Subject: Handling robot for our machining cells

Hello,

We load and unload lathes and milling machines by hand, and can't find enough people for the night shift. We want a floor-mounted six-axis industrial robot arm to take this over. We plan 1,500 a year for our own cells and our customers'.

It has to carry 10 kg, gripper included, and reach 1,420 mm from the base's turning axis to the wrist centre. The base must swing at least 300°. The arm must also work over its own shoulder, close in and out to 1,000 mm behind the base axis, without turning the base. Our cycle plan uses 210, 190, 210, 400, 400 and 600°/s on axes 1 to 6. Grippers stick out, so axes 4 and 5 must each hold 22 N m and axis 6 must hold 9.8 N m. Parts must return to within ±0.1 mm.

Torn hoses are our main cause of stoppages. A 30 mm bundle has to get from behind the elbow to the tool without hanging loops. We also need twelve signal contacts and a 6 mm air line at the elbow.

The arm must fit our 320 mm square floor plates, with M16 anchors on a 250 mm square. Tools sit on a 64 h7 spigot, with seven M4 screws and a 4 mm dowel equally spaced on a 56 mm circle. Our hoists limit the arm to 150 kg. The air carries dust and some oil mist.

Our control cabinet is fixed: 200 V three-phase servo outputs, 90 V DC brake outputs, 5 V serial encoders, and one size 16B plug. If power fails, the arm must stay where it is.

A machine-building shop will make the arms and assemble them by hand on benches. It can't make lapped gear pairs; those must arrive finished.

Regards,
Cell Automation Purchasing

The designer's answer:

## What full stretch asks of the joints

I set the shoulder 150 mm ahead of the base axis, with a 600 mm upper arm. The roll axis lies 200 mm above the elbow and the wrist centre 640 mm ahead. Reach is 150 + 600 + √(640² + 200²) = 1,420 mm.

A moment of 22 N m puts the 10 kg load 224 mm beyond the wrist centre. With estimated link masses (arm 17 kg, elbow 16, forearm 11, wrist 4), the stretched shoulder holds 147 + 50 + 94 + 108 + 50 ≈ 450 N m. The elbow holds about 180 N m.

## Where the motors and hoses go

| Choice | Alternative | Why it loses |
|---|---|---|
| Elbow motor on the elbow | Motor on the turret, with a parallel link | Moving 3.8 kg saves only 3.8 × 9.81 × 0.6 = 22 N m at the shoulder. Swinging the forearm from level forward to level backward takes 180°, and a link meets its dead centre there |
| J5 and J6 motors in the forearm | Both behind the elbow, driving nested tubes | Saves about 11 N m at the elbow. But 11 mm a side is left between the 38 mm conduit and the 60 mm roll bore, and two tubes with 3 mm walls and 5 mm bearings need 16 |
| Wrist hung from one side | Two-cheeked fork | The second cheek closes the side where the hoses lie, and adds mass at full reach |
| High-torque J2 reducer, 565 N m | Standard unit of about 160 mm, about 412 N m | Below the 450 N m holding load |

The hose bundle enters a conduit behind the elbow, runs through the roll axis and along the forearm's open side, and leaves through the flange. The narrowest place is the conduit's edge bush, at about 34 mm.

## Torque and speed, axis by axis

| Axis | Must hold, N m | Drive rated / peak, N m | Motor at top speed |
|---|---|---|---|
| J1 | none | 490 / 1,225 | 3,810 of 4,000 rpm |
| J2 | 450 | 565 / 1,413 | 3,770 of 4,000 |
| J3 | 180 | 219 / 548 | 4,800 of 5,000 |
| J4 | 22 | 56 / 140 | 5,000 of 5,000 |
| J5 | 22 + 9.8 = 32 | 42 / 80 | 4,170 of 5,000 |
| J6 | 9.8 | 10.6 / 26 | 4,950 of 5,000, with J5 at top speed too |

The J1 and J2 motors could overload their reducers, and J5's peak its gears, so the amplifiers limit them. Bringing the stretched arm to speed in 0.3 s takes about 63 kg m² × 3.67 / 0.3 = 770 N m at J1. J2 needs about 450 + 48 × 3.32 / 0.3 = 980 N m. Both are below peak.

J1 to J3 use bought cycloidal reducers whose own main bearings carry the arm. J1's is hollow and takes a cable pipe of 52 mm bore. J4 to J6 use bought hypoid sets, which turn the drive through a right angle and give 30, 50 and 19 to 1 in one mesh. These sets and J6's mitre gears arrive lapped. Crossed-roller bearings carry the roll tube, the tilting wrist and the flange.

Bolts carry torque by friction; the pins only locate the pieces. At J2, eight M10 at 44 mm radius hold 0.15 × 8 × 37 kN × 0.044 = 1,950 N m. At J3, six M8 at 34 mm hold 0.15 × 6 × 23 kN × 0.034 = 700 N m. From J1 to J4, each pin beside a pilot is a diamond pin, because a round one would fight the spread in hole distance.

## Stopping the base after 340°

One 24 mm dog on the pedestal meets one 17 mm finger under the turret. At 124 mm radius they touch asin(20.5 / 124) = 9.5° short of a full half turn, so travel is ±170.5° without a swinging stop. The finger is soft S355, bends in a crash, and is then renewed.

## Castings, plates and turned pieces

| Pieces | Material | Process | What it asks of the shape |
|---|---|---|---|
| Pedestal | cast iron | sand casting, milling | one core; foot and top milled |
| Turret, upper arm, elbow casing, forearm, wrist and tilting housings | aluminium A356-T6 | sand casting, T6 heat treatment, milling | draft, and 1.5 to 2.5 mm of stock on machined faces |
| Forearm root cover | aluminium A356 | gravity die casting | sloping sides, skimmed rim |
| Hoods, cable guide | ABS | injection moulding | 3 mm walls; cross holes drilled |
| Covers, brackets | steel S235 and DC01; aluminium 5052 for the motor cover | laser, bending where needed | flat blanks, clinched nuts |
| Motor plates, J6 gear case, side cover, lead drum | aluminium 6061-T6 | milling from plate | main seats cut from one side |
| Spur gears | 16MnCr5 | turning, hobbing, case hardening | a hub to grip |
| Hub, J6 housing, cap, flange | steel C45 | turning | round steps, drilled circles |
| Roll tube | 42CrMo4 | turning, grinding | seat and seal tracks in one holding |
| Gaskets, step seal | rubber NBR | die cutting | flat outlines |

At 1,500 a year, patterns suit the large hollow links, and moulds suit the three ABS pieces. The upper arm has 7 mm walls, but 12 mm on the inner side, where three 45 mm core holes weaken it in twist. Under its root cover the forearm is an open channel, so its side walls there are 12 to 13 mm thick, against 5 to 6 mm further on.

## Leads that must twist

The arm harness rises through J1, passes J2 and J3 in sleeved loops, and ends at plugs under the elbow cover. It has 560 mm to twist in at J1, so 170 / 0.56 = 300° per metre. Common robot cable is good for about 180, so the leads and cables are of a torsion grade rated for 360.

The wrist harness is separate and can be renewed alone. It winds round a 60 mm drum like a clock spring as J4 rolls.

## Building and servicing it

1. Pedestal, J1 reducer, stop, centre gear, turret.
2. Both reducers onto the upper arm, the arm onto the turret, then the J2 and J1 motors.
3. Elbow gearbox, built and shimmed on the bench, onto J3; then the J3 motor, forearm and lead drum.
4. Wrist unit, shimmed on the bench with its motors, then the tilting housing and flange.
5. Brackets, harnesses, covers, hoods.

Sight glasses show both oil baths. The drum must come off before the forearm can.

## Check against the brief

- **10 kg at 1,420 mm:** holding torque met on J1 to J5; for J6 see the wrist moments. The J2 unit's rating and mounting sizes need the supplier's confirmation.
- **Base swing:** met, 340° between the stops, with torsion-grade leads.
- **Behind the base:** met, 600 + 670 − 150 = 1,120 mm. Close in, J2 at 40° and J3 at 195° put the wrist centre 130 mm behind the axis. Elbow travel is 285°.
- **Speeds:** met, though J4's motor has no speed in hand. J6's motor also has to make up J5's motion. With a 26 to 1 hypoid set and J5 at 400°/s, J6 would reach only about 340°/s in the worse direction. With 19 to 1, both speeds together take 1,000 / 6 × 19 × 1.25² = 4,950 rpm.
- **Wrist moments:** met on J4 and J5, 56 and 42 N m rated. J6 has 10.6, on an assumed efficiency of 0.95 × 0.75 = 0.71. It needs about 0.66 to hold 9.8, so the efficiency must be measured on the gears.
- **±0.1 mm:** to be tested.
- **Hose bundle:** met for size, 34 mm. With hoses fitted, J5 may be held to about ±140°; to be tested.
- **Elbow services:** met, twelve contacts and a 6 mm air line.
- **Floor plate and tool face:** met; the foot is 283 mm square with anchors on 250 mm, the spigot is 64 h7 and the eight tool holes lie on 56 mm. The cabinet's plug overhangs the plate by 66 mm at the back.
- **Mass:** met, an estimated 130 kg with grease and oil, which leaves 20 kg for the thicker castings.
- **Cabinet:** met for the 200, 90 and 5 V supplies and for the plug's size, 16B. The arm uses 68 contacts and earth; the buyer must still say whether the cabinet's plug has the same modules and pin order.
- **Power failure:** all six motors have spring-applied brakes. J2's needs at least 450 / 119 = 3.8 N m; the supplier must confirm the ratings. Holding to be tested.
- **Dust and oil mist:** missed at the elbow and in the pedestal. The elbow's covers aren't sealed, and the 200 V plugs under them are open types; sealed ones must replace them, and their room beside the J3 and J4 motors has yet to be worked out. The forearm is gasketed, the shoulder hood isn't sealed; to be tested. The pedestal's connector plate needs a gasket, as the brake splices lie behind it. The splices must be sealed too, as the open cable pipe leads down to them from the hood.

Known weak spots:

- The turret and the forearm have no shown fatigue margin. Even with the T6 heat treatment, J1 and J2 peaks together bring the turret's root to an estimated 55 MPa, about the alloy's endurance limit. The forearm may see 66 MPa at a drive's peak with an offset load. Neither is for every cycle. A crack there could drop the arm, so both sections must be thickened until a new stress calculation shows a fatigue margin at these peaks; a heavier forearm also loads J2 and J3.
- J4's pinion bearings last an estimated 2,700 h at full rated torque and speed, though far longer at 22 N m. Their life at the cells' real duty must be worked out before release, and larger bearings fitted if it is too short.
- The J3 loop bends to an estimated 39 mm radius, where 50 is usual. It and the J4 spiral need life tests. Before that, the loop must be lengthened until it bends no tighter than 50 mm, and its wider swing checked for clearance. The spiral is tied at about 36 mm radius; the cable maker must approve that, or the drum must grow.
- The crash stops are untried at full speed. Each must catch the arm with its 10 kg, without help from the brakes, before any arm is delivered.

The model that follows doesn't yet have the thicker castings, the longer J3 loop, the sealed plugs and splices or the connector plate's gasket. These hold up its release, and so do J6's gears until their efficiency has been measured, J4's pinion bearings until their life has been worked out, and the stops until they have been tried.

design.py (build123d, millimetres) builds the pieces and their assembly, and ends with product, the parts list, where each made piece names the folder of its shop programs. Its other words: bodies: what moves as one, the first standing still; joins: how the copies of a body hold; joints: a tree, each at 0 in the pose drawn; couples: gears, screws, belts and cables; order: each copy with the way it comes from, and how far; show: about six seconds of the product at work; stands: false if it is held, hung or bolted down; mounted: what a wall, door or bench holds; yearly: how many are made in a year; spec: the ratings, loads, sizes and flows of such a product; drives: what moves each axis; tools: tool points with their payload; harnesses: wires and cables with their ends, holds and runs, cut to length. Part 1 of 6:

FILE: design.py
"""Six-axis handling robot with a hollow wrist: 10 kg payload, 1420 mm reach."""

from functools import cache
from math import acos, atan2, cos, degrees, dist, inf, pi, radians, sin, tan
from typing import NamedTuple

from build123d import *


# ---------------------------------------------------------------- Axes
SHOULDER_X, SHOULDER_Z = 150, 450  # J2 from the middle of the foot
ARM_LENGTH = 600  # J2 to J3
ROLL_Z = 200  # J3 up to J4
FOREARM_LENGTH = 640  # J3 to the wrist centre
FLANGE_X = 100  # wrist centre to the tool face
J1_ANGLE, J2_ANGLE, J3_ANGLE = 5, -11, -9

# ---------------------------------------------------------------- Shop standards
STOCK = 2.5  # on cast faces that are machined
SPOT_STOCK = 1.5  # on a boss that is spot-faced
DRAFT = 1  # on faces that draw from green sand
LEAD_IN = 0.5  # chamfer at the mouth of a seat
PILOT_PLAY, MILLED_PILOT_PLAY = 0.04, 0.12  # off the diameter of a spigot
PRESS = 0.02  # interference of a pressed ring; half of it on a small journal
NIP = 0.15  # a clamped ring stands so far proud of its seat, which is more than its width may fall short
SHIM = 0.5  # rings of 0.3 to 0.7 are picked on the bench, to set tooth contact and the nip on a pinion's bearings
DRAW = 0.6  # the gap between two pieces that clamp a bearing with its shim; the thinnest shim leaves two thirds of it
SEAL_LEAD = (1.75, 3)  # across and along the cone that leads a shaft into a lip seal, DIN 3760
DOWEL = {4: 10, 6: 16}  # length
DIAMOND_PLAY, DIAMOND_LAND, DIAMOND_FLANK = 0.03, 1, 30  # a diamond pin's head: off its diameter, width of its two lands, slope of its flats
DIAMOND_PRESS, DIAMOND_SUNK = 0.012, 0.5  # its round shank is n6, and ends at least so far under the joint face
DRILL_POINT = 140
GASKET, SQUEEZED = 0.5, 0.8  # rubber loses a fifth of its thickness
BRACKET_T, CLAMP_T, PLATE_T = 2, 3, 4  # steel sheet
PITCH = {3: 0.5, 4: 0.7, 5: 0.8, 6: 1.0, 8: 1.25, 10: 1.5, 12: 1.75, 20: 1.5}
TAP_DRILL = {3: 2.5, 4: 3.3, 5: 4.2, 6: 5.0, 8: 6.8, 10: 8.5, 12: 10.2, 20: 18.5}
CLEARANCE = {3: 3.4, 4: 4.5, 5: 5.5, 6: 6.6, 8: 9, 10: 11, 12: 13.5, 16: 18}  # ISO 273
COUNTERBORE = {3: 6, 4: 7.5, 5: 9.5, 6: 11, 8: 14, 10: 18, 12: 20}
CAP_HEAD = {3: (5.5, 2.5), 4: (7, 3), 5: (8.5, 4), 6: (10, 5), 8: (13, 6), 10: (16, 8), 12: (18, 10)}  # ISO 4762: head, key
BUTTON_HEAD = {3: (5.7, 1.65, 2), 4: (7.6, 2.2, 2.5), 5: (9.5, 2.75, 3), 6: (10.5, 3.3, 4), 8: (14, 4.4, 5)}  # ISO 7380
WASHER = {4: (4.3, 9, 0.8), 5: (5.3, 10, 1), 6: (6.4, 12, 1.6), 8: (8.4, 16, 1.6), 10: (10.5, 20, 2)}  # ISO 7089, 300 HV
LARGE_WASHER = {4: (12, 2), 5: (15, 2), 8: (23, 4)}  # hardened; M8 DIN 6340
PLUG_SEAT = {6: 12, 8: 16}  # the spot face under a screw plug's sealing ring
CLINCH_NUT, CLINCH_SHANK, CLINCH_BODY = {4: (5.4, 7.9), 5: (6.4, 8.7)}, 1.8, 2.6  # hole, outside
KEY = {8: (2, 1.2, 1.0), 11: (4, 2.5, 1.8), 12: (4, 2.5, 1.8), 14: (5, 3, 2.3), 19: (6, 3.5, 2.8)}  # DIN 6885: width, depth in shaft, in hub
CORD, GROOVE_WIDTH, GROOVE_DEPTH = 2, 2.7, 1.6  # O-rings, squeezed by a fifth

WAY = {"+X": (1, 0, 0), "-X": (-1, 0, 0), "+Y": (0, 1, 0), "-Y": (0, -1, 0), "+Z": (0, 0, 1), "-Z": (0, 0, -1)}
MIDDLE = (0, 0)
CUT = Mode.SUBTRACT


# ---------------------------------------------------------------- Sketches and features
def polar(radius, angle, centre=MIDDLE):
    return centre[0] + radius * cos(radians(angle)), centre[1] + radius * sin(radians(angle))


def bolt_circle(d, count, start=0, centre=MIDDLE):
    return [polar(d / 2, start + 360 * k / count, centre) for k in range(count)]


def corners(u0, u1, v0, v1):
    return [(u0, v0), (u1, v0), (u1, v1), (u0, v1)]


def clipped(u0, u1, v0, v1, clip):
    """A rectangle with its corners cut off at 45 degrees."""
    return [(u0 + clip, v0), (u1 - clip, v0), (u1, v0 + clip), (u1, v1 - clip),
            (u1 - clip, v1), (u0 + clip, v1), (u0, v1 - clip), (u0, v0 + clip)]


def octagon(flats, centre=MIDDLE, clip=None):
    (u, v), half = centre, flats / 2
    return clipped(u - half, u + half, v - half, v + half, clip or half * (1 - tan(pi / 8)))


def rounded(points, radius):
    return [(*p, radius) for p in points]


def mirrored(points):
    """The points, then their images across the first axis."""
    return [*points, *[(p[0], -p[1], *p[2:]) for p in reversed(points)]]


def both_sides(points):
    return [*points, *[(-p[0], *p[1:]) for p in reversed(points)]]


def inset(points, by):
    """An anticlockwise polygon with every side moved inward."""
    moved = []
    for k, point in enumerate(points):
        before, here, after = (Vector(p[:2]) for p in (points[k - 1], point, points[(k + 1) % len(points)]))
        a, b = (Vector(0, 0, 1).cross(side).normalized() for side in (here - before, after - here))
        here += (a + b) * (by / (1 + a.dot(b)))
        moved.append((here.X, here.Y, *point[2:]))
    return moved


def outline(points, radius=0):
    """A polygon with rounded corners; a third number on a point is its own radius."""
    turns = []
    for k, point in enumerate(points):
        before, here, after = (Vector(p[:2]) for p in (points[k - 1], point, points[(k + 1) % len(points)]))
        r = point[2] if len(point) > 2 else radius
        a, b = (before - here).normalized(), (after - here).normalized()
        half = radians(a.get_angle(b)) / 2
        turns.append([here + a * (r / tan(half)), here + (a + b).normalized() * (r / sin(half) - r),
                      here + b * (r / tan(half))] if r else [here])
    edges = []
    for turn, following in zip(turns, turns[1:] + turns[:1]):
        if len(turn) == 3:
            edges.append(Edge.make_three_point_arc(*turn))
        edges.append(Edge.make_line(turn[-1], following[0]))
    return Face(Wire(edges))


def disc(d, centre=MIDDLE):
    return Pos(*centre) * Face(Wire.make_circle(d / 2))


def across(axis, at):
    """The sketch plane across an axis. Its coordinates are (y, z), (x, z) or (x, y)."""
    return {"X": Plane.YZ.offset(at), "Y": Plane.XZ.offset(-at), "Z": Plane.XY.offset(at)}[axis]


def on(way, level, points=(MIDDLE,), spin=0):
    """Places on a face that looks along `way`, each with its z that way."""
    plane = across(way[1], level)
    return [Plane(plane.from_local_coords(p), plane.x_dir, WAY[way]).location * Rot(0, 0, spin) for p in points]


def prism(sketch, axis, start, end, edge=0):
    """A sketch extruded along an axis; `edge` rounds the rim at its end."""
    run = Vector(WAY["+" + axis]) * (end - start)
    solid = Solid.extrude(across(axis, start) * sketch, run)
    return solid.fillet(edge, solid.faces().sort_by(Axis((0, 0, 0), run))[-1].edges()) if edge else solid


def pad(sketch, axis, start, end, mode=Mode.ADD, edge=0):
    if edge:
        add(prism(sketch, axis, start, end, edge), mode=mode)
    else:
        extrude(across(axis, start) * sketch, amount=end - start, dir=WAY["+" + axis], mode=mode)


def pins(d, points, axis, start, end, mode=Mode.ADD, edge=0):
    """A pattern of round bosses, or of plain holes."""
    add([prism(disc(d, p), axis, start, end, edge) for p in points], mode=mode)


def lofted(axis, sections, ruled=True):
    return Solid.make_loft([(across(axis, at) * sketch).outer_wire() for at, sketch in sections], ruled)


def drafted(points, axis, start, end, angle=DRAFT):
    """A pad whose sides lean in from its start."""
    return lofted(axis, [(start, outline(points)), (end, outline(inset(points, abs(end - start) * tan(radians(angle)))))])


def blended(a, b, radius):
    """Two solids joined, with a cast fillet where they meet."""
    both = a + b
    return both.solid().fillet(radius, new_edges(a, b, combined=both))


def revolved(profile, radius=0):
    """A solid of revolution about z, from (radius, z) points."""
    return Solid.revolve(Plane.XZ * outline(profile, radius), 360, Axis.Z)


def ramp(table, at, blend=20):
    """The value of a broken line at a station, with its knees rounded over twice `blend`."""
    slopes = [0, *[(b[1] - a[1]) / (b[0] - a[0]) for a, b in zip(table, table[1:])], 0]
    value = table[0][1]
    for (knee, _), before, after in zip(table, slopes, slopes[1:]):
        past = at - knee
        value += (after - before) * (max(past, 0) if abs(past) >= blend else (past + blend) ** 2 / (4 * blend))
    return value


class Round(NamedTuple):
    """A turned shape along z: where it starts, then (diameter, end) steps outside and in the bore."""

    start: float
    outside: list
    bore: list = ()
    chamfer: float = LEAD_IN
    cone: str = ""  # the end that goes into a lip seal
    mouth: float = 0  # a wide chamfer where the bore starts
    cove: float = 0  # a slope across the corner where its first step ends

    @property
    def end(self):
        return self.outside[-1][1]

    def profile(self):
        def stairs(steps):
            starts = [self.start] + [z for _, z in steps]
            return [p for (d, z), z0 in zip(steps, starts) for p in ((d / 2, z0), (d / 2, z))]

        sharp = stairs(self.outside) + stairs(self.bore or [(0, self.end)])[::-1]
        broken, cone = [], {"-Z": 0, "+Z": 2 * len(self.outside) - 1}.get(self.cone)
        for k, point in enumerate(sharp):
            a, b = Vector(sharp[k - 1]) - Vector(point), Vector(sharp[(k + 1) % len(sharp)]) - Vector(point)
            wide = {sharp[-1]: self.mouth, sharp[-2]: self.cove}.get(point)
            size = wide or min(self.chamfer, 0.4 * a.length, 0.4 * b.length)
            if wide or size and point[0] and b.cross(a).Z > 0:
                broken += [tuple(Vector(point) + side.normalized() * (SEAL_LEAD[side.X == 0] if k == cone else size))[:2] for side in (a, b)]
            else:
                broken.append(point)
        return broken


def turned(shape, mode=Mode.ADD):
    revolve(Plane.XZ * outline(shape.profile()), Axis.Z, mode=mode)


def ring(bore, outside, start, end, chamfer=0):
    return Round(start, [(outside, end)], [(bore, end)], chamfer)


class Cut(NamedTuple):
    """A machined feature. The tool comes from `way`, enters at `level` and goes `depth` in."""

    kind: str
    name: str
    way: str
    level: float
    depth: float
    d: float = 0
    at: list = (MIDDLE,)
    sketch: Face = None
    slanted: list = ()

    @property
    def places(self):
        return self.slanted or on(self.way, self.level, self.at)

    @property
    def floor(self):
        return self.level - self.depth * (1 if self.way[0] == "+" else -1)

    @property
    def seats(self):
        return on(self.way, self.floor, self.at)

    @property
    def drill_depth(self):
        return self.depth + {"tap": 2 * PITCH.get(self.d, 0), "ream": 1}.get(self.kind, 0)


def faced(name, way, level, sketch, stock=STOCK):
    return Cut("face", name, way, level + (stock if way[0] == "+" else -stock), stock, sketch=sketch)


def pocket(name, way, level, floor, sketch):
    return Cut("pocket", name, way, level, abs(level - floor), sketch=sketch)


def opening(name, way, level, floor, sketch):
    """The walls of a cored opening."""
    return Cut("opening", name, way, level, abs(level - floor), sketch=sketch)


def bore(name, way, level, floor, d, centre=MIDDLE):
    return Cut("bore", name, way, level, abs(level - floor), d, [centre])


def seat(name, way, level, floor, d, centre=MIDDLE):
    """An H7 bore with a lead-in."""
    return Cut("seat", name, way, level, abs(level - floor), d, [centre])


def gland(way, level, spigot):
    """The recess at a seat's mouth for an O-ring that lies round the spigot."""
    return Cut("bore", "O-ring recess", way, level, GROOVE_DEPTH, spigot + 2 * GROOVE_WIDTH)


def drilled(name, way, level, depth, d, points):
    return Cut("drill", name, way, level, depth, d, points)


def spotted(name, way, level, floor, d, points):
    """Counterbores and spot faces."""
    return Cut("spot", name, way, level, abs(level - floor), d, points)


def spot_faced(name, way, level, d, points, stock=SPOT_STOCK):
    """Flat, bare seats at `level` in a cast face, for sealing rings and washers."""
    return spotted(name, way, level + stock * sum(WAY[way]), level, d, points)


def tapped(name, way, level, depth, size, points):
    return Cut("tap", name, way, level, depth, size, points)


def reamed(name, way, level, depth, d, points):
    return Cut("ream", name, way, level, depth, d, points)


def dowelled(way, level, d, points, spare=0):
    """Holes for half a dowel each. The piece that goes on over the dowels has some depth to spare."""
    return reamed("dowels", way, level, DOWEL[d] / 2 + spare, d, points)


def jigged(kind, name, depth, d, places):
    """Holes that are drilled in a jig."""
    return Cut(kind, name, "", 0, depth, d, slanted=places)


def hole_profile(cut):
    r = cut.d / 2
    if cut.kind in ("bore", "spot"):
        return [(0, 0), (0, -cut.depth), (r, -cut.depth), (r, 0)]
    if cut.kind == "seat":
        return [(0, 0), (0, -cut.depth), (r, -cut.depth), (r, -LEAD_IN), (r + LEAD_IN, 0)]
    pilot = {"tap": TAP_DRILL.get(cut.d), "ream": cut.d - 0.2, "drill": cut.d}[cut.kind] / 2
    point = [(0, 0), (0, -cut.drill_depth - pilot / tan(radians(DRILL_POINT / 2))), (pilot, -cut.drill_depth)]
    return point + ([(r, 0)] if pilot == r else [(pilot, -cut.depth), (r, -cut.depth), (r, 0)])


def machine(cuts):
    """Takes each machined feature from the part that is being built."""
    tools = []
    for cut in cuts:
        if cut.sketch:
            tools.append(prism(cut.sketch, cut.way[1], cut.level, cut.floor))
        else:
            tools += cut.places * revolved(hole_profile(cut))
    if tools:
        add(tools, mode=CUT)


def is_cored(cut):
    return cut.kind in ("bore", "seat") and cut.d >= 40


def cored(cuts):
    """The sand in the large bores, which leaves stock on their walls and floors."""
    rooms = []
    for cut in filter(is_cored, cuts):
        rooms.append(cut.places[0] * prism(disc(cut.d - 2 * STOCK), "Z", STOCK + 1, STOCK - cut.depth, edge=2))
    return rooms


class Wall(NamedTuple):
    """A flat of a sheet-metal piece: its outline, round holes as (diameter, points), windows and flanges."""

    edge: list
    holes: list = ()
    windows: list = ()
    flanges: list = ()


class Flange(NamedTuple):
    """A wall bent off the line a to b, lying to its left. The inner radius is one thickness."""

    a: tuple
    b: tuple
    angle: float
    wall: Wall

    @property
    def root(self):
        return Pos(*self.a) * Rot(0, 0, degrees(atan2(self.b[1] - self.a[1], self.b[0] - self.a[0])))

    def pivot(self, t):
        return 2 * t if self.angle > 0 else -t

    def place(self, t):
        return self.root * Pos(0, 0, self.pivot(t)) * Rot(self.angle, 0, 0) * Pos(0, 0, -self.pivot(t))


def tab(width, length, radius=4, **more):
    return Wall([(0, 0), (width, 0), (width, length, radius), (0, length, radius)], **more)


def wall_sketch(wall):
    openings = [disc(d, p) for d, points in wall.holes for p in points] + list(wall.windows)
    edge = wall.edge if isinstance(wall.edge, Face) else outline(wall.edge)
    return Face(edge.outer_wire(), [opening.outer_wire() for opening in openings])


def sheet(wall, t, place=Location()):
    """Adds a wall, and each of its flanges on a bend."""
    add(place * prism(wall_sketch(wall), "Z", 0, t))
    for flange in wall.flanges:
        section = Plane.XZ * outline(corners(0, dist(flange.a, flange.b), 0, t))
        hinge = Axis((0, 0, flange.pivot(t)), (flange.angle, 0, 0))
        add(place * flange.root * Solid.revolve(section, abs(flange.angle), hinge))
        sheet(flange.wall, t, place * flange.place(t))


def nut_seats(wall, size, place):
    """Where nuts are clinched into the back of a sheet-metal piece."""
    seats = [place * at for d, points in wall.holes if d == CLINCH_NUT[size][0] for at in on("-Z", 0, points)]
    return seats + [at for flange in wall.flanges for at in nut_seats(flange.wall, size, place * flange.place(BRACKET_T))]


def tie_slots(centre, span, angle=0):
    """Two slots that a cable tie goes through."""
    return [Pos(*centre) * Rot(0, 0, angle) * outline(corners(u - 1.5, u + 1.5, -4, 4), 1) for u in (-span / 2, span / 2)]


class Gear(NamedTuple):
    """Spur teeth of 20 degrees between two stations, with a gap on +x."""

    module: float
    teeth: int
    start: float
    end: float

    @property
    def tip(self):
        return self.module * (self.teeth + 2)

    @property
    def backlash(self):
        return 0.05 * self.module


def centres(a, b):
    return a.module * (a.teeth + b.teeth) / 2


def cut_teeth(gear):
    pitch, pressure, step = gear.module * gear.teeth / 2, radians(20), 360 / gear.teeth
    base, root, beyond = pitch * cos(pressure), pitch - 1.25 * gear.module, gear.tip / 2 + 0.1 * gear.module
    low = max(base, pitch - gear.module)

    def half_gap(r):
        roll = acos(base / r)
        return step / 4 + degrees(gear.backlash / 2 / pitch + tan(roll) - roll - tan(pressure) + pressure)

    left, right = ([polar(r, side * half_gap(r)) for r in (low, pitch, beyond)] for side in (1, -1))
    bottom = [right[0], *[polar(root, side * 0.65 * half_gap(low)) for side in (-1, 1)], left[0]]
    gap = Face(Wire([*[Edge.make_line(a, b) for a, b in zip(bottom, bottom[1:])], Edge.make_three_point_arc(*left),
                     Edge.make_line(left[2], right[2]), Edge.make_three_point_arc(*right[::-1])]))
    space = prism(gap, "Z", gear.start, gear.end)
    add([Rot(0, 0, k * step) * space for k in range(gear.teeth)], mode=CUT)


def keyway(shaft, start, end):
    width, _, depth = KEY[shaft]
    pad(outline(corners(0, shaft / 2 + depth, -width / 2, width / 2)), "Z", start, end, CUT)


def key_sketch(shaft, start, end):
    width = KEY[shaft][0]
    return outline(corners(-width / 2, width / 2, start, end), 0.49 * width)


def key(shaft, start, end):
    width, depth, _ = KEY[shaft]
    pad(key_sketch(shaft, start, end), "X", shaft / 2 - depth, shaft / 2 - depth + width)


def spline(size, start, end, more=0, mode=Mode.ADD):
    """Straight-sided splines to ISO 14, centred on their inner diameter."""
    count, inner, outer, width = size
    with BuildSketch(mode=Mode.PRIVATE) as section:
        with PolarLocations(outer / 2, count):
            Rectangle(outer / 2, width + more)
        Circle(outer / 2 - (0.1 if mode == Mode.ADD else 0), mode=Mode.INTERSECT)
        Circle((inner + more) / 2)
    pad(section.face(), "Z", start, end, mode)


def groove(o_ring, level, down=1):
    """The groove for an O-ring in a face across z."""
    low, high = sorted((level, level - down * GROOVE_DEPTH))
    turned(ring(o_ring + CORD - GROOVE_WIDTH, o_ring + CORD + GROOVE_WIDTH, low, high), CUT)


# ---------------------------------------------------------------- Servo motors
class Servo(NamedTuple):
    """An AC servo motor with brake and absolute encoder. Its face is z = 0, and the shaft points to +z."""

    frame: float
    flange: float
    lengths: tuple  # to the back of the stator, of the brake and of the encoder
    pilot: tuple  # diameter, height
    o_ring: float
    bolt_circle: float
    screw: int
    shaft: int
    shoulder: tuple  # diameter, station
    shaft_end: float
    end_screw: int

    def bolts(self, centre=MIDDLE):
        return bolt_circle(self.bolt_circle, 4, 45, centre)

    def face(self, centre=MIDDLE, more=0):
        return outline(octagon(self.frame + 2 * more, centre, self.frame / 10), 2)

    @property
    def end_thread(self):
        return tapped("shaft end", "+Z", self.shaft_end, 2.75 * self.end_screw, self.end_screw, [MIDDLE])


ENCODER_SOCKET = 9  # behind the brake
MAIN_SERVO = Servo(130, 12, (128, 173, 203), (110, 5), 114, 145, 8, 19, (24, 11), 41, 8)
ELBOW_SERVO = Servo(90, 9, (92, 130, 157), (80, 3), 82, 100, 6, 14, (18, 6), 30, 5)
ROLL_SERVO = Servo(60, 7, (66, 92, 110), (50, 3), 52, 70, 5, 11, (14, 5), 25.5, 4)  # its shaft is tapped to DIN 332
WRIST_SERVO = Servo(60, 7, (52, 78, 96), (40, 3), 45, 70, 5, 8, (11, 6), 24.5, 4)
BEND_SERVO = WRIST_SERVO._replace(lengths=(64, 90, 108))  # J5 also holds J6's torque, through the bevels
FOREARM_SERVOS = (BEND_SERVO, WRIST_SERVO)  # both their sockets look backward


@cache
def make_stator(servo):
    pilot, height = servo.pilot
    with BuildPart() as part:
        pad(servo.face(), "Z", -servo.flange, 0)
        pad(outline(octagon(servo.frame - 1), 4), "Z", -servo.lengths[0], -servo.flange)
        turned(Round(-1, [(pilot - PILOT_PLAY, height)]))
        pad(disc(servo.frame / 2 + 1), "Z", 5 - servo.lengths[0], -servo.flange - 4, CUT)
        pad(disc(servo.shoulder[0] + 0.1), "Z", -servo.lengths[0], height, CUT)
        pins(CLEARANCE[servo.screw], servo.bolts(), "Z", -servo.flange, 0, CUT)
        groove(servo.o_ring, 0)
    return part.part


@cache
def make_rotor(servo):
    journal, shoulder = servo.shoulder
    with BuildPart() as part:
        turned(Round(-servo.lengths[1] - 6, [(journal, 6 - servo.lengths[0]), (servo.frame / 2, -servo.flange - 4.2),
                                             (journal, shoulder), (servo.shaft, servo.shaft_end)], chamfer=0.3))
        key(servo.shaft, shoulder + 4, servo.shaft_end - 2)
        machine([servo.end_thread])
    return part.part


@cache
def make_brake(servo):
    """The spring-applied brake, with the socket for power and brake leads."""
    stator, brake, encoder = servo.lengths
    half, middle = servo.frame / 2, -(stator + brake) / 2
    with BuildPart() as part:
        pad(outline(octagon(servo.frame - 1), 4), "Z", -stator, -brake, edge=1.5)
        pad(disc(servo.shoulder[0] + 0.1), "Z", -brake, -stator, CUT)
        if servo == MAIN_SERVO:
            pad(disc(24, (0, middle)), "X", half - 1, half + 4)
        elif servo in FOREARM_SERVOS:
            pad(outline(corners(18.5, 28, -12.5, 12.5), 1), "Z", -encoder, -brake)
        else:
            pad(outline(corners(-9, 9, middle - 7, middle + 7), 1), "X", half - 1, half + 4)
    return part.part


@cache
def make_encoder(servo):
    _, brake, encoder = servo.lengths
    half, middle = 0.3 * servo.frame, -brake - ENCODER_SOCKET
    with BuildPart() as part:
        pad(outline(octagon(2 * half), 4), "Z", -brake, -encoder, edge=2)
        pad(disc(servo.shoulder[0] + 0.1), "Z", -brake - 6.2, -brake, CUT)
        if servo == MAIN_SERVO:
            pad(disc(14, (0, middle)), "X", half - 1, half + 4)
        elif servo not in FOREARM_SERVOS:
            pad(outline(corners(-6, 6, middle - 5, middle + 5), 1), "X", half - 1, half + 4)
    return part.part


# ---------------------------------------------------------------- Standard parts
class Bearing(NamedTuple):
    name: str
    bore: float
    outside: float
    width: float
    split: float  # where the inner ring ends
    grams: float = 0
    cup: float = 0  # the width of a tapered bearing's outer ring, whose back face is z = 0

    @property
    def journal(self):
        """The shaft that the inner ring is pressed on."""
        return self.bore + (PRESS if self.bore > 30 else PRESS / 2)


CENTRE_BEARING = Bearing("ball bearing 6815 C3, 75 x 95 x 10", 75, 95, 10, 82, 150)
ROLL_BEARING = Bearing("crossed-roller bearing 80 x 120 x 16, preloaded", 80, 120, 16, 98, 700)
ROLL_PINION_BEARING = Bearing("angular-contact ball bearing 7302 B, matched, 15 x 42 x 13", 15, 42, 13, 26, 80)  # C 13 kN, C0 6.7 kN
WRIST_BEARING = Bearing("crossed-roller bearing 60 x 76 x 8", 60, 76, 8, 68, 90)
CROSS_BEARING = Bearing("tapered roller bearing 32904, 20 x 37 x 12", 20, 37, 12, 31, 56, 9)  # C 13 kN, C0 17.5 kN
BEND_PINION_BEARING = Bearing("angular-contact ball bearing 7201 B, matched, 12 x 32 x 10", 12, 32, 10, 20.2, 37)
WRIST_PINION_BEARING = Bearing("angular-contact ball bearing 7001, matched, 12 x 28 x 8", 12, 28, 8, 17.1, 22)
SHAFT_BEARING = Bearing("BEARING 6800", 10, 19, 5, 12.9)
J1_SEAL, J4_SEAL, J4_REAR_SEAL = (60, 90, 8), (84, 94, 5), (65, 80, 8)  # shaft, bore, width
J5_SEAL, J6_SEAL, J6_REAR_SEAL = (64, 72, 5), (64, 72, 5), (45, 52, 4)  # 64 x 72 is a size made to order
J4_PINION_SEAL, WRIST_PINION_SEAL = (22, 28, 4), (16, 22, 4)  # keep the oil from the greased spur gears; the pinions' teeth pass inside their lips
SEAL_OVERSIZE, SEAL_WASHER = 0.2, 2
SHIMS = {"J4 mesh": (80.1, 91), "Wrist mesh": (60.1, 65), "Cross shaft": (20.1, 25), "Drive shaft": (10.1, 12.8),
         "Pinion": (23.5, 27.8), "J4 pinion": (36, 41.8), "J5 pinion": (26.5, 31.8)}


def hexagon(flats):
    return outline(bolt_circle(flats / cos(pi / 6), 6))


@cache
def make_cap_screw(size, length):
    head, socket = CAP_HEAD[size]
    r, tip = size / 2, min(0.12 * size, 0.6)
    with BuildPart() as part:
        add(revolved([(0, -length), (r - tip, -length), (r, tip - length), (r, 0), (head / 2, 0),
                      (head / 2, 0.9 * size), (head / 2 - 0.1 * size, size), (0, size)]))
        pad(hexagon(socket), "Z", 0.45 * size, size, CUT)
    return part.part


@cache
def make_button_screw(size, length):
    head, height, socket = BUTTON_HEAD[size]
    r, tip = size / 2, min(0.12 * size, 0.6)
    with BuildPart() as part:
        with BuildSketch(Plane.XZ):
            with BuildLine():
                Polyline((0.62 * socket, height), (0, height), (0, -length), (r - tip, -length), (r, tip - length),
                         (r, 0), (head / 2, 0), (head / 2, 0.15 * height))
                RadiusArc((0.62 * socket, height), (head / 2, 0.15 * height), 0.55 * head)
            make_face()
        revolve(axis=Axis.Z)
        pad(hexagon(socket), "Z", 0.4 * height, height, CUT)
    return part.part


def make_set_screw(size, length):
    with BuildPart() as part:
        turned(Round(-length, [(size, 0)], chamfer=0.1 * size))
        pad(hexagon(size / 2), "Z", -0.6 * size, 0, CUT)
    return part.part


@cache
def make_ring(bore, outside, width, chamfer=0):
    with BuildPart() as part:
        turned(ring(bore, outside, 0, width, chamfer))
    return part.part


def make_large_washer(size):
    return make_ring(size + (0.3 if size < 6 else 0.4), *LARGE_WASHER[size])


@cache
def make_inner_ring(bearing):
    b, s, w = bearing.bore / 2, bearing.split / 2, bearing.width
    with BuildPart() as part:
        add(revolved([(b + 0.3, 0), (s, 0), (s, w), (b + 0.3, w), (b, w - 0.3), (b, 0.3)]))
    return part.part


@cache
def make_outer_ring(bearing):
    s, o, w = bearing.split / 2 + 0.05, bearing.outside / 2, bearing.cup or bearing.width
    with BuildPart() as part:
        add(revolved([(s, 0), (o - 0.3, 0), (o, 0.3), (o, w - 0.3), (o - 0.3, w), (s, w)]))
    return part.part


@cache
def make_lip_seal(shaft, bore, width):
    lip, rim = shaft / 2, (bore + SEAL_OVERSIZE) / 2
    wall = min(2, (rim - lip) / 3.5)
    with BuildPart() as part:
        add(revolved([(lip + 0.4, 0), (rim, 0), (rim, width), (rim - wall, width), (rim - wall, wall),
                      (lip + wall + 0.4, wall), (lip + wall, width - 0.5), (lip, width - 0.5), (lip, width - 1.5)]))
    return part.part


@cache
def make_o_ring(bore, cord=CORD):
    with BuildPart() as part:
        Torus((bore + cord) / 2, cord / 2)
    return part.part


@cache
def make_pin(d, start, end):
    with BuildPart() as part:
        turned(Round(start, [(d, end)], chamfer=min(0.1 * d, 0.6)))
    return part.part


@cache
def make_diamond_pin(d):
    """A locating pin with a round shank. Its head bears on two lands, and is relieved along x."""
    shank = DOWEL[d] / 2 - DIAMOND_SUNK
    tip = (d - DIAMOND_PLAY) / 2 * sin(acos(DIAMOND_LAND / (d - DIAMOND_PLAY))) + DIAMOND_LAND / 2 / tan(radians(DIAMOND_FLANK))
    waist = tip * tan(radians(DIAMOND_FLANK))
    with BuildPart() as part:
        turned(Round(0, [(d + DIAMOND_PRESS, shank), (d - DIAMOND_PLAY, DOWEL[d])], chamfer=0.1 * d))
        for side in (0, 180):
            pad(Rot(0, 0, side) * outline([(waist, 0), (0, -tip), (d, -tip), (d, tip), (0, tip)]), "Z", shank, DOWEL[d], CUT)
    return part.part


@cache
def make_nut(size, flats, height):
    corner = flats / cos(pi / 6) / 2
    with BuildPart() as part:
        add(revolved([(size / 2, 0), (flats / 2 - 0.2, 0), (corner + 0.2, 0.1 * height), (corner + 0.2, 0.9 * height),
                      (flats / 2 - 0.2, height), (size / 2, height)]))
        pad(hexagon(flats), "Z", 0, height, Mode.INTERSECT)
    return part.part


@cache
def make_clinch_nut(size):
    hole, outside = CLINCH_NUT[size]
    with BuildPart() as part:
        turned(Round(-CLINCH_SHANK, [(hole + PRESS, 0), (outside, CLINCH_BODY)], [(size, CLINCH_BODY)], 0))
    return part.part


EYEBOLT_SHANK = 17  # DIN 580 M10
GLASS_THREAD, PLUG_LENGTH = 5, 8


@cache
def make_oil_plug():
    with BuildPart() as part:
        turned(Round(-PLUG_LENGTH, [(8, 0)]))
        pad(hexagon(4), "Z", -4, 0, CUT)
    return part.part


def make_eyebolt():
    with BuildPart() as part:
        turned(Round(-EYEBOLT_SHANK, [(10, 0), (25, 5)]))
        with Locations(Pos(0, 0, 23) * Rot(90, 0, 0)):
            Torus(17, 4.5)
    return part.part


@cache
def make_sight_glass():
    with BuildPart() as part:
        turned(Round(-GLASS_THREAD, [(20, 0), (24, 2.5)]))
        pad(hexagon(12), "Z", -1, 2.5, CUT)
    return part.part


class Stop(NamedTuple):
    """A round stop. Its spigot takes the blow in a bore, and the bolt only holds it down."""

    d: float
    height: float
    spigot: tuple  # diameter, depth
    screw: int
    head_seat: float

    @property
    def shape(self):
        return Round(0.5 - self.spigot[1], [(self.spigot[0] - PILOT_PLAY, 0), (self.d, self.height)],
                     [(CLEARANCE[self.screw], self.head_seat), (CAP_HEAD[self.screw][0] + 1, self.height)])

    def cuts(self, way, level, points, thread=0):
        bores = [seat("stop spigot", way, level, level - self.spigot[1] * sum(WAY[way]), self.spigot[0], at) for at in points]
        return [*bores, tapped("stop bolt", way, bores[0].floor, thread or 2 * self.screw, self.screw, points)]


J1_STOP = Stop(24, 24, (18, 24), 12, 12)
SHOULDER_BUFFER, ELBOW_BUFFER = Stop(36, 27, (24, 10), 12, 14), Stop(26, 27, (18, 8), 8, 18)  # rubber on a flanged steel bush


# ---------------------------------------------------------------- Pedestal
FOOT, FOOT_THICK, FOOT_HOLES = 283, 16, corners(-125, 125, -125, 125)  # four M16 anchors
PEDESTAL_TOP, DECK_UNDER, PEDESTAL_WALL, FOOT_BLEND = 215, 188, 13, 8
PEDESTAL_ROWS = [(0, 126, 30, -95), (212, 99, 34, -92)]  # height, half width, centre of the round front, back
PEDESTAL_FRONT = [(-150, 0), (141, 0), (137, PEDESTAL_TOP), (-150, PEDESTAL_TOP)]
FOOT_OUTLINE = mirrored([(FOOT / 2, FOOT / 2, 14), (84, FOOT / 2, 10), (48, 127, 10), (-52, 127, 10),
                         (-76, FOOT / 2, 10), (-FOOT / 2, FOOT / 2, 14), (-FOOT / 2, 92, 10), (-99, 66, 10)])
PANEL_X = -98
PANEL_OUTLINE = corners(-78, 78, 28, 208)
PANEL_WINDOW = corners(-63, 63, 42, 190)
PANEL_SCREWS = [(y, z) for y in (-71, 71) for z in (36, 118, 200)]
J1_PILOT, J1_BOLTS = 100, bolt_circle(132, 6, 30)
J1_STOP_AT, J1_CARRIER_DOWEL = (124, 0), [(66, 0)]
PEDESTAL_DOWEL = dowelled("+Z", PEDESTAL_TOP, 6, J1_CARRIER_DOWEL)
# Fresh grease for J1 goes in through the connector plate and rises through the reducer; the old leaves by the turret's plugs
J1_INLET_AT, J1_GREASE_R, GREASE_WAY, GREASE_O_RING = (0, 199), 66, 6, 8
EARTH_LUG_X, EARTH_LUG_AT = -90, (53, 180)  # in a corner of the window, masked from the paint
PEDESTAL_CUTS = [
    faced("foot", "-Z", 0, outline(corners(-143, 143, -143, 143))),
    drilled("anchor holes", "-Z", 0, FOOT_THICK + 1, CLEARANCE[16], FOOT_HOLES),
    faced("reducer face", "+Z", PEDESTAL_TOP, outline(corners(-92, 140, -92, 92))),
    seat("reducer pilot", "+Z", PEDESTAL_TOP, DECK_UNDER - 3, J1_PILOT),
    tapped("reducer bolts", "+Z", PEDESTAL_TOP, 31, 12, J1_BOLTS),
    PEDESTAL_DOWEL,
    *J1_STOP.cuts("+Z", PEDESTAL_TOP, [J1_STOP_AT], thread=22),
    spotted("O-ring recess", "+Z", PEDESTAL_TOP, PEDESTAL_TOP - GROOVE_DEPTH, GREASE_O_RING + 2 * CORD, [(-J1_GREASE_R, 0)]),
    jigged("drill", "grease way", PEDESTAL_TOP - J1_INLET_AT[1], GREASE_WAY, on("+Z", PEDESTAL_TOP, [(-J1_GREASE_R, 0)])),
    jigged("drill", "grease inlet", 4 - PANEL_X - J1_GREASE_R, TAP_DRILL[8], on("-X", PANEL_X, [J1_INLET_AT])),
    jigged("tap", "grease plug", 10.5, 8, on("-X", PANEL_X, [J1_INLET_AT])),
    jigged("tap", "earth screw", 9, 4, on("-X", EARTH_LUG_X, [EARTH_LUG_AT])),
    jigged("tap", "connector plate screws", 12, 5, on("-X", PANEL_X, PANEL_SCREWS)),
]


def pedestal_shell(wall):
    sections = []
    for z, half, front, back in PEDESTAL_ROWS:
        half, back = half - wall, back + wall
        sections.append((z, outline(mirrored([(front + half, half, half - 0.5), (back, half, 24 - wall)]))))
    return lofted("Z", sections) & prism(outline([(x - wall, z) for x, z in PEDESTAL_FRONT]), "Y", -FOOT, FOOT)


@cache
def pedestal_skin():
    with BuildPart() as part:
        add(pedestal_shell(0))
        fillet(part.faces().sort_by(Axis.Z)[-1].edges(), 4)
        add(blended(pedestal_shell(0), prism(disc(2 * FOOT), "Z", -STOCK, FOOT_THICK), FOOT_BLEND)
            & drafted(FOOT_OUTLINE, "Z", -STOCK, FOOT_THICK + 2 * FOOT_BLEND, 2 * DRAFT))
        add(lofted("Z", [(205, disc(179)), (PEDESTAL_TOP + STOCK, disc(178))]))
        add(drafted(rounded(mirrored([(139.5, 15), (80, 48)]), 5), "Z", 100, PEDESTAL_TOP + STOCK))  # nose under the J1 stop
        add(drafted(rounded(mirrored([(127, 26), (112, 57), (98, 72), (60, 56)]), 4), "Z", 204, PEDESTAL_TOP + STOCK))
        pad(outline(PANEL_OUTLINE, 6), "X", PANEL_X, -80)
    return part.part


def pedestal_rooms():
    hollow = pedestal_shell(PEDESTAL_WALL) & prism(disc(2 * FOOT), "Z", 0, DECK_UNDER + STOCK)
    window = prism(outline(PANEL_WINDOW, 6), "X", PANEL_X - STOCK, -70)
    bosses = [prism(disc(44, J1_STOP_AT), "Z", 155, PEDESTAL_TOP),
              prism(outline(shifted(corners(-7, 20, -7, 20), EARTH_LUG_AT), 6), "X", EARTH_LUG_X, -76)]
    return [Pos(0, 0, -STOCK) * hollow - bosses, window - bosses, *cored(PEDESTAL_CUTS)]


def make_pedestal():
    with BuildPart() as part:
        add(pedestal_skin())
        add(pedestal_rooms(), mode=CUT)
        machine(PEDESTAL_CUTS)
    return part.part


SIDE_LEAN = degrees(atan2(PEDESTAL_ROWS[0][1] - PEDESTAL_ROWS[1][1], PEDESTAL_ROWS[1][0]))
NAME_PLATE_PLACE = Pos(-12, PEDESTAL_ROWS[0][1], 0) * Rot(SIDE_LEAN, 0, 0) * on("+Y", 0, [(0, 40)])[0]


def make_name_plate():
    return make_sheet_piece(Wall(rounded(corners(-32, 32, -14, 14), 1.5)), 0.5)


# The connector plate and its fittings are laid out in (y, z).
SOCKET_AT, SOCKET_SCREWS, SOCKET_HEIGHT = (-40, 134), corners(-16, 16, -51.5, 51.5), 28  # size 16B bulkhead housing
SOCKET_BACK = 9
BATTERY_AT, BATTERY_SCREWS, BATTERY_DEPTH = (24, 78), [(-35, 0), (35, 0)], 52
EARTH_AT, AIR_INLET_AT = (40, 150), (8, 172)
BASE_BRACKET_SCREWS = [(-8, 124), (-8, 144)]


def shifted(points, by):
    return [(p[0] + by[0], p[1] + by[1], *p[2:]) for p in points]


CONNECTOR_PLATE = Wall(rounded(PANEL_OUTLINE, 6), [(CLEARANCE[5], PANEL_SCREWS), (12, [AIR_INLET_AT]), (10, [J1_INLET_AT])],
                       [outline(shifted(corners(-17.5, 17.5, -43, 43), SOCKET_AT), 2),
                        outline(shifted(corners(-29.5, 29.5, -29.5, 29.5), BATTERY_AT), 12)])
CONNECTOR_PLATE_CUTS = [
    tapped("fittings", "+Z", PLATE_T, 6, 4, shifted(SOCKET_SCREWS, SOCKET_AT) + shifted(BATTERY_SCREWS, BATTERY_AT)),
    tapped("bracket and earth", "+Z", PLATE_T, 6, 4, [*BASE_BRACKET_SCREWS, EARTH_AT]),
]


def make_sheet_piece(wall, t, cuts=()):
    with BuildPart() as part:
        sheet(wall, t)
        machine(cuts)
    return part.part


def make_connector_plate():
    return make_sheet_piece(CONNECTOR_PLATE, PLATE_T, CONNECTOR_PLATE_CUTS)


def make_main_socket():
    with BuildPart() as part:
        pad(outline(corners(-22, 22, -57, 57), 4), "Z", 0, 4)
        pad(outline(corners(-21, 21, -46, 46), 5), "Z", 4, SOCKET_HEIGHT)
        pad(outline(corners(-17, 17, -39, 39), 2), "Z", -SOCKET_BACK, SOCKET_HEIGHT + 10)
        pins(CLEARANCE[4], SOCKET_SCREWS, "Z", 0, 4, CUT)
        for side in (-1, 1):  # locking levers
            for y in (-30, 30):
                pad(outline(corners(y - 7, y + 7, 10, SOCKET_HEIGHT + 14), 5), "X", side * 21, side * 24)
    return part.part


def make_main_plug():
    """The hood of the cabinet's cable, with its two glands."""
    with BuildPart() as part:
        add(lofted("Z", [(0, outline(corners(-21, 21, -47, 47), 6)), (76, outline(corners(-19, 19, -44, 52), 6))]))
        fillet(part.faces().sort_by(Axis.Z)[-1].edges(), 4)
        pad(outline(corners(-17, 17, -39, 39), 2), "Z", 0, 10, CUT)
        for y in (2, 34):
            pad(Pos(0, y) * hexagon(27), "Z", 75, 84)
            pad(disc(24, (0, y)), "Z", 84, 96, edge=4)
            pad(disc(14, (0, y)), "Z", 80, 96, CUT)
    return part.part


def make_battery_case():
    with BuildPart() as part:
        pad(outline(corners(-40, 40, -33, 33), 8), "Z", 0, 4)
        pad(outline(corners(-29, 29, -29, 29), 13), "Z", -BATTERY_DEPTH, 16, edge=3)
        pins(CLEARANCE[4], BATTERY_SCREWS, "Z", 0, 4, CUT)
    return part.part


BASE_BRACKET = Wall([(-16, 116), (0, 116, 3), (0, 152, 3), (-16, 152)], [(CLEARANCE[4], BASE_BRACKET_SCREWS)],
                    flanges=[Flange((-16, 116), (-16, 152), 90, tab(36, 74, windows=tie_slots((18, 64), 20)))])


def make_base_bracket():
    return make_sheet_piece(BASE_BRACKET, BRACKET_T)


def make_turned_piece(shape, cuts=()):
    with BuildPart() as part:
        turned(shape)
        machine(cuts)
    return part.part


def make_j1_stop():
    return make_turned_piece(J1_STOP.shape)


# ---------------------------------------------------------------- J1: hollow cycloidal reducer, centre gear, cable pipe
TURRET_UNDER, TURRET_DECK, TURRET_PILOT, J1_O_RING = 279, 322, 180, 184
TURRET_BOLTS = [polar(102, a + da) for a in (35, 145, 225, 290) for da in (-7.5, 7.5)]
TURRET_BOLT_SEAT, J1_BOLT_SEAT, J1_CASE_DOWEL = 310, 273, [(102, 0)]
J1_CASE_D, J1_REDUCTION = 222, 32.54
PIPE_FACE, PIPE_TOP, PIPE_SCREWS, PIPE_O_RING = PEDESTAL_TOP - 5, 338, bolt_circle(78, 4, 45), 64
CABLE_PIPE = Round(PIPE_FACE - 4, [(88, PIPE_FACE), (J1_SEAL[0], PIPE_TOP)], [(52, PIPE_TOP)], 1, cone="+Z")
CABLE_PIPE_CUTS = [drilled("flange screws", "-Z", CABLE_PIPE.start, 5, CLEARANCE[4], PIPE_SCREWS)]
CENTRE_TEETH, J1_PINION_TEETH = Gear(2, 77, 0, 14), Gear(2, 23, 40, 56)
CENTRE_GEAR_Z, CENTRE_BEARING_Z, CENTRE_SCREWS = 292, 309, bolt_circle(94, 6)
CENTRE_GEAR = Round(0, [(CENTRE_TEETH.tip, CENTRE_TEETH.end), (80, 17), (CENTRE_BEARING.journal, 27)], [(68, 27)])
CENTRE_GEAR_CUTS = [spotted("screw heads", "+Z", CENTRE_TEETH.end, 8, COUNTERBORE[5], CENTRE_SCREWS),
                    drilled("screws", "+Z", 8, 9, CLEARANCE[5], CENTRE_SCREWS)]
J1_PINION = Round(MAIN_SERVO.shoulder[1], [(32, J1_PINION_TEETH.start), (J1_PINION_TEETH.tip, J1_PINION_TEETH.end)],
                  [(MAIN_SERVO.shaft, 42), (26, J1_PINION_TEETH.end)])
# The block that meets the J1 stop is a T of ductile steel, sunk into the turret. Its finger is the crush part, renewed after a blow:
# it bends at about 20 kN, and has taken the 440 J of the stretched arm at full speed by about 40 of its 60 degrees
STOP_BLOCK_X, STOP_BLOCK_T, STOP_FINGER, STOP_FOOT, STOP_FOOT_TOP = -134, 20, 17, 84, TURRET_UNDER + 18
STOP_BLOCK = Wall(both_sides([(STOP_FINGER / 2, PEDESTAL_TOP + 2, 2), (STOP_FINGER / 2, TURRET_UNDER, 5),
                              (STOP_FOOT / 2, TURRET_UNDER, 2), (STOP_FOOT / 2, STOP_FOOT_TOP, 2)]))
STOP_BLOCK_SCREWS = mirrored([(STOP_BLOCK_X + STOP_BLOCK_T / 2, 30)])
STOP_BLOCK_CUTS = [jigged("drill", "screws", STOP_FOOT_TOP - TURRET_UNDER + 1, CLEARANCE[10],
                          on("-Y", TURRET_UNDER, [(y, x - STOP_BLOCK_X) for x, y in STOP_BLOCK_SCREWS]))]
J1_CASE_CUTS = [tapped("turret bolts", "+Z", TURRET_UNDER, 22, 10, TURRET_BOLTS),
                dowelled("+Z", TURRET_UNDER, 6, J1_CASE_DOWEL)]
J1_STAGE_ROOM = ring(150, 162, 226, 276)
J1_STAGE_IN, J1_STAGE_OUT = J1_STAGE_ROOM.start + 4, J1_STAGE_ROOM.end - 4

J1_CARRIER_CUTS = [spotted("bolt heads", "+Z", 283, J1_BOLT_SEAT, COUNTERBORE[12], J1_BOLTS),
                   drilled("bolts", "+Z", J1_BOLT_SEAT, 61, CLEARANCE[12], J1_BOLTS),
                   tapped("pipe screws", "-Z", PIPE_FACE, 9, 4, PIPE_SCREWS),
                   dowelled("-Z", PEDESTAL_TOP, 6, J1_CARRIER_DOWEL, 1),
                   drilled("grease in", "-Z", PEDESTAL_TOP, J1_STAGE_IN + 3 - PEDESTAL_TOP, GREASE_WAY, [(-J1_GREASE_R, 0)]),
                   drilled("grease in", "-X", -80, 80 - J1_GREASE_R, GREASE_WAY - 1, [(0, J1_STAGE_IN)]),
                   drilled("grease out", "+X", 80, 80 - J1_GREASE_R, GREASE_WAY - 1, [(0, J1_STAGE_OUT)]),
                   drilled("grease out", "+Z", 283, 286 - J1_STAGE_OUT, GREASE_WAY, [(J1_GREASE_R, 0)])]
J1_SUN_CUTS = [tapped("centre gear screws", "+Z", CENTRE_GEAR_Z, 8.5, 5, CENTRE_SCREWS)]


def make_j1_case():
    with BuildPart() as part:
        turned(Round(220, [(J1_CASE_D, 265), (J1_CASE_D + 1, TURRET_UNDER), (TURRET_PILOT - MILLED_PILOT_PLAY, 285)], [(160.1, 285)]))
        groove(J1_O_RING, TURRET_UNDER)
        machine(J1_CASE_CUTS)
    return part.part


def make_stop_block():
    return make_sheet_piece(STOP_BLOCK, STOP_BLOCK_T, STOP_BLOCK_CUTS)


def make_j1_carrier():
    with BuildPart() as part:
        turned(Round(PIPE_FACE, [(J1_PILOT - PILOT_PLAY, PEDESTAL_TOP), (177, 219.8), (160, 283)], [(60.1, 261.8), (78.1, 283)]))
        turned(J1_STAGE_ROOM, CUT)
        groove(PIPE_O_RING, PIPE_FACE, -1)
        machine(J1_CARRIER_CUTS)
    return part.part


def make_j1_sun():
    return make_turned_piece(Round(262, [(78, 283.5), (106, CENTRE_GEAR_Z), (68 - PILOT_PLAY, 298)], [(62, 298)]), J1_SUN_CUTS)


def make_cable_pipe():
    return make_turned_piece(CABLE_PIPE, CABLE_PIPE_CUTS)


def make_centre_gear():
    with BuildPart() as part:
        turned(CENTRE_GEAR)
        machine(CENTRE_GEAR_CUTS)
        cut_teeth(CENTRE_TEETH)
    return part.part


def make_keyed_gear(blank, teeth):
    with BuildPart() as part:
        turned(blank)
        keyway(blank.bore[0][0], blank.start, blank.bore[0][1])
        cut_teeth(teeth)
    return part.part


def make_j1_pinion():
    return make_keyed_gear(J1_PINION, J1_PINION_TEETH)


# ---------------------------------------------------------------- J2 and J3: cycloidal reducers
class Reducer(NamedTuple):
    """A two-stage cycloidal reducer with its main bearings. z runs from the motor's face toward the arm."""

    servo: Servo
    ratio: int
    case: tuple  # diameter, mounting face, far face
    pilot: tuple  # diameter, height
    o_ring: float
    case_screw: int
    case_bolts: list
    carrier: tuple  # diameter, near face, face on the arm
    carrier_o_ring: float
    carrier_screw: int
    carrier_bolts: list
    carrier_seat: float  # under the bolts' heads
    input: tuple  # sleeve, gear, seat of the draw bolt
    case_dowel: list
    carrier_dowel: list


J2_REDUCER = Reducer(MAIN_SERVO, 119, (159, 38, 66), (128, 10), 130, 8,
                     [polar(72, 90 * k + a) for k in range(4) for a in (31.5, 58.5)],
                     (118, 27, 74), 108, 10, mirrored([polar(44, 36 * k) for k in (1, 2, 3, 4)]), 37, (34, 26, 62),
                     [(73, 0)], [(0, 44)])
J3_REDUCER = Reducer(ELBOW_SERVO, 137, (133, 30, 58), (108, 7), 110, 5,
                     [polar(61, a) for a in (*range(135, 316, 30), -20, 20, 45)],
                     (94, 18, 66), 85, 8, bolt_circle(68, 6, 30), 26, (26, 18, 53), [(0, -61.5)], [(34, 0)])


def case_thread(reducer):
    return tapped("case bolts", "-Z", reducer.case[1], 23, reducer.case_screw, reducer.case_bolts)


def case_dowel(reducer):
    return dowelled("-Z", reducer.case[1], 6, reducer.case_dowel)


def make_reducer_case(reducer):
    (d, face, end), (pilot, height) = reducer.case, reducer.pilot
    with BuildPart() as part:
        turned(Round(face - height, [(pilot - PILOT_PLAY, face), (d, end)], [(reducer.carrier[0] + 0.1, end)]))
        groove(reducer.o_ring, face, -1)
        machine([case_thread(reducer), case_dowel(reducer)])
    return part.part


def make_reducer_carrier(reducer):
    d, start, end = reducer.carrier
    with BuildPart() as part:
        turned(ring(reducer.input[0] + 1, d - PILOT_PLAY, start, end, LEAD_IN))
        pins(CLEARANCE[reducer.carrier_screw], reducer.carrier_bolts, "Z", start, end, CUT)
        pins(COUNTERBORE[reducer.carrier_screw], reducer.carrier_bolts, "Z", start, reducer.carrier_seat, CUT)
        groove(reducer.carrier_o_ring, end)
        machine([dowelled("+Z", end, 6, reducer.carrier_dowel, 1)])
    return part.part


def make_input_gear(reducer):
    servo, (sleeve, gear, head) = reducer.servo, reducer.input
    with BuildPart() as part:
        turned(Round(servo.shoulder[1], [(sleeve, servo.shaft_end + 6), (gear, head + 5)],
                     [(servo.shaft, servo.shaft_end + 1), (CLEARANCE[servo.end_screw], head),
                      (COUNTERBORE[servo.end_screw], head + 5)]))
        keyway(servo.shaft, servo.shoulder[1], servo.shaft_end)
    return part.part


# ---------------------------------------------------------------- Turret
J1_MOTOR_AT, J1_MOTOR_Z = (0, centres(CENTRE_TEETH, J1_PINION_TEETH)), 347
J2_AT, J2_MOTOR_Y = (SHOULDER_X, SHOULDER_Z), -22
J2_FACE_Y, J2_BOLT_SEAT = J2_MOTOR_Y - J2_REDUCER.case[1], -32.5
WALL_Y, RIM_Y = -48, 30
WALL_FRONT, WALL_TOP, WALL_KNEE, WALL_CHIN = 230, 530, 385, (166, 292)
WALL_FOOT, WALL_BLEND, WALL_EDGE = (144, 260), 20, 3.5  # the chin runs down through the plate, and is blended into it on both sides
WALL_BACK, WALL_HEEL = 72, (44, 334.5)
WALL_LEAN = degrees(atan2(WALL_BACK - WALL_HEEL[0], WALL_TOP - WALL_HEEL[1]))
WALL_OUTLINE = [(28, WALL_FOOT[1]), WALL_FOOT, (WALL_FRONT, WALL_KNEE, 24), (WALL_FRONT, WALL_TOP, 24), (WALL_BACK, WALL_TOP, 24),
                (*WALL_HEEL, 18), (28, WALL_HEEL[1])]
RIM_OUTLINE = [(100, WALL_FOOT[1]), *WALL_OUTLINE[1:4], (100, WALL_TOP)]
MOTOR_BAY = [(50, TURRET_DECK), (162, TURRET_DECK, 50), (223, 388, 14), (223, 523, 14), (50, 523)]
# A haunch under the motor and a rib across the wall's back edge lead the arm's moments into the plate. They are laid out in (y, z)
WALL_HAUNCH = [(-30, 316), (16, 316), (16, TURRET_DECK - 0.5), (-6, TURRET_DECK - 0.5, 24), (J2_MOTOR_Y - 2, 382), (-30, 382)]
WALL_RIB = [(-82, 316), (38, 316), (38, WALL_HEEL[1]), (12, WALL_HEEL[1], 30), (J2_MOTOR_Y - 3, 490), (WALL_Y + 4, 490), (WALL_Y + 4, 390),
            (-65, 325, 22), (-82, 325)]
WALL_RIB_X = 62
PLATE_EDGE = [(133, TURRET_UNDER - STOCK), (132, 296, 8), (118, TURRET_DECK, 8)]
TURRET_PLATE = [(0, TURRET_UNDER - STOCK), *PLATE_EDGE, (90, TURRET_DECK, 3), (86, 328, 3), (60, 328, 3), (56, 335, 3), (0, 335)]
FORK_PADS, FORK_PAD_Y = [(-53, 289), (53, 289)], 130
EYEBOLT_AT, EYEBOLT_Z, SPARE_EYE_AT = (193, -28), 540, (-126, -50)
EYEBOLT_PAD = corners(150, 207, WALL_Y + 0.5, -14)
J2_BUFFERS, J2_BUFFER_Y = [polar(103, a, J2_AT) for a in (-106.5, -143.5)], -52
J1_GREASE_AT, J1_GREASE_Y, J2_INLET_AT = (0, 311), 140, (163, -36)
TURRET_PLUG_SEATS = [spot_faced("J1 pinion room plug seat", "+Y", J1_GREASE_Y, PLUG_SEAT[8], [J1_GREASE_AT]),
                     spot_faced("J1 outlet plug seat", "+Z", 328 - SPOT_STOCK, PLUG_SEAT[8], [polar(74, 250)]),
                     spot_faced("J2 inlet plug seat", "+Z", EYEBOLT_Z - SPOT_STOCK, PLUG_SEAT[8], [J2_INLET_AT])]
TURRET_GREASE_PORTS = [place for cut in TURRET_PLUG_SEATS for place in cut.seats]
REAR_LUG, REAR_LUG_TOP = corners(-142, -90, -68, 56), TURRET_DECK + 1
STOP_POCKET = corners(-152, STOP_BLOCK_X + STOP_BLOCK_T + 5, -STOP_FOOT / 2 - 0.3, STOP_FOOT / 2 + 0.3)
HOOD_POST_AT, HOOD_POST_Y = (82, 517), RIM_Y - BRACKET_T
TURRET_BRACKET_SCREWS, HOOD_PLATE_SCREWS = [(-104, -34), (-104, -14)], [(-104, 14), (-72, 14)]
BRACKET_PAD_Z = 331
HOOD_WALL, HOOD_DRAFT = 3, 1.5


def on_hood(a, b, share, y, depth=0):
    """A place on the hood's side that runs from a to b along the rim, `depth` under its skin."""
    side = Vector(b[0] - a[0], 0, b[1] - a[1])
    out = side.cross(Vector(0, -1, 0)).normalized()
    lean = tan(radians(HOOD_DRAFT))
    point = Vector(a[0], y, a[1]) + side * share - out * (lean * (y - RIM_Y))
    return Plane(point, side, out + Vector(0, lean, 0)).location * Pos(0, 0, -depth)


CHIN_SCREW = (WALL_CHIN, (WALL_FRONT, WALL_KNEE), 0.72, 68)
TURRET_CUTS = [
    faced("reducer face", "-Z", TURRET_UNDER, outline(corners(-146, 162, -136, 136))),
    seat("reducer pilot", "-Z", TURRET_UNDER, 286, TURRET_PILOT),
    bore("gear room", "-Z", 286, CENTRE_BEARING_Z, 166),
    seat("centre bearing", "-Z", CENTRE_BEARING_Z, 319, CENTRE_BEARING.outside - PRESS),
    seat("pipe seal", "-Z", 319, 328, J1_SEAL[1]),
    bore("pipe", "-Z", 328, 339, 66),
    drilled("turret bolts", "-Z", TURRET_UNDER, 32, CLEARANCE[10], TURRET_BOLTS),
    dowelled("-Z", TURRET_UNDER, 6, J1_CASE_DOWEL, 1),
    pocket("stop block", "-Z", TURRET_UNDER, STOP_FOOT_TOP, outline(STOP_POCKET, 5.5)),
    jigged("tap", "stop block screws", 17.5, 10, on("-Z", STOP_FOOT_TOP, STOP_BLOCK_SCREWS)),
    faced("J1 motor face", "+Z", J1_MOTOR_Z, MAIN_SERVO.face(J1_MOTOR_AT, 1)),
    seat("J1 motor pilot", "+Z", J1_MOTOR_Z, 341, MAIN_SERVO.pilot[0], J1_MOTOR_AT),
    bore("pinion room", "+Z", 341, 289.5, 56, J1_MOTOR_AT),
    faced("J2 reducer face", "-Y", J2_FACE_Y, disc(160, J2_AT)),
    seat("J2 reducer pilot", "-Y", J2_FACE_Y, -49.5, J2_REDUCER.pilot[0], J2_AT),
    bore("J2 grease room", "-Y", -49.5, -45, 121, J2_AT),
    bore("input gear", "-Y", -45, -22, 60, J2_AT),
    drilled("J2 case bolts", "-Y", J2_FACE_Y, 30, CLEARANCE[8], shifted(J2_REDUCER.case_bolts, J2_AT)),
    dowelled("-Y", J2_FACE_Y, 6, shifted(J2_REDUCER.case_dowel, J2_AT), 1),
    *SHOULDER_BUFFER.cuts("-Y", J2_BUFFER_Y, J2_BUFFERS),
    faced("J2 motor face", "+Y", J2_MOTOR_Y, MAIN_SERVO.face(J2_AT, 1)),
    seat("J2 motor pilot", "+Y", J2_MOTOR_Y, -28, MAIN_SERVO.pilot[0], J2_AT),
    spotted("J2 case bolt heads", "+Y", J2_MOTOR_Y, J2_BOLT_SEAT, WASHER[8][1] + 1, shifted(J2_REDUCER.case_bolts, J2_AT)),
    tapped("J2 motor screws", "+Y", J2_MOTOR_Y, 16, 8, MAIN_SERVO.bolts(J2_AT)),
    spotted("turret bolt heads", "+Z", 330, TURRET_BOLT_SEAT, WASHER[10][1] + 0.5, TURRET_BOLTS),
    *TURRET_PLUG_SEATS,
    jigged("tap", "J1 motor screws", 23, 8, on("+Z", J1_MOTOR_Z, MAIN_SERVO.bolts(J1_MOTOR_AT))),
    jigged("tap", "eyebolts", EYEBOLT_SHANK + 2.5, 10, on("+Z", EYEBOLT_Z, [EYEBOLT_AT]) + on("+Z", REAR_LUG_TOP, [SPARE_EYE_AT])),
    jigged("tap", "fork pads", 16, 10, on("+Y", FORK_PAD_Y, FORK_PADS) + on("-Y", -FORK_PAD_Y, FORK_PADS)),
    jigged("tap", "grease ports", 15, 8, TURRET_GREASE_PORTS),
    jigged("drill", "J1 grease outlet", 20, TAP_DRILL[8], TURRET_GREASE_PORTS[1:2]),
    jigged("drill", "J2 grease way", 63, TAP_DRILL[8], TURRET_GREASE_PORTS[2:]),
    jigged("tap", "brackets", 12, 6, on("+Z", BRACKET_PAD_Z, TURRET_BRACKET_SCREWS + HOOD_PLATE_SCREWS) + on("+Y", HOOD_POST_Y, [HOOD_POST_AT])),
    jigged("tap", "hood screw", 9, 5, [on_hood(*CHIN_SCREW, HOOD_WALL)]),
]
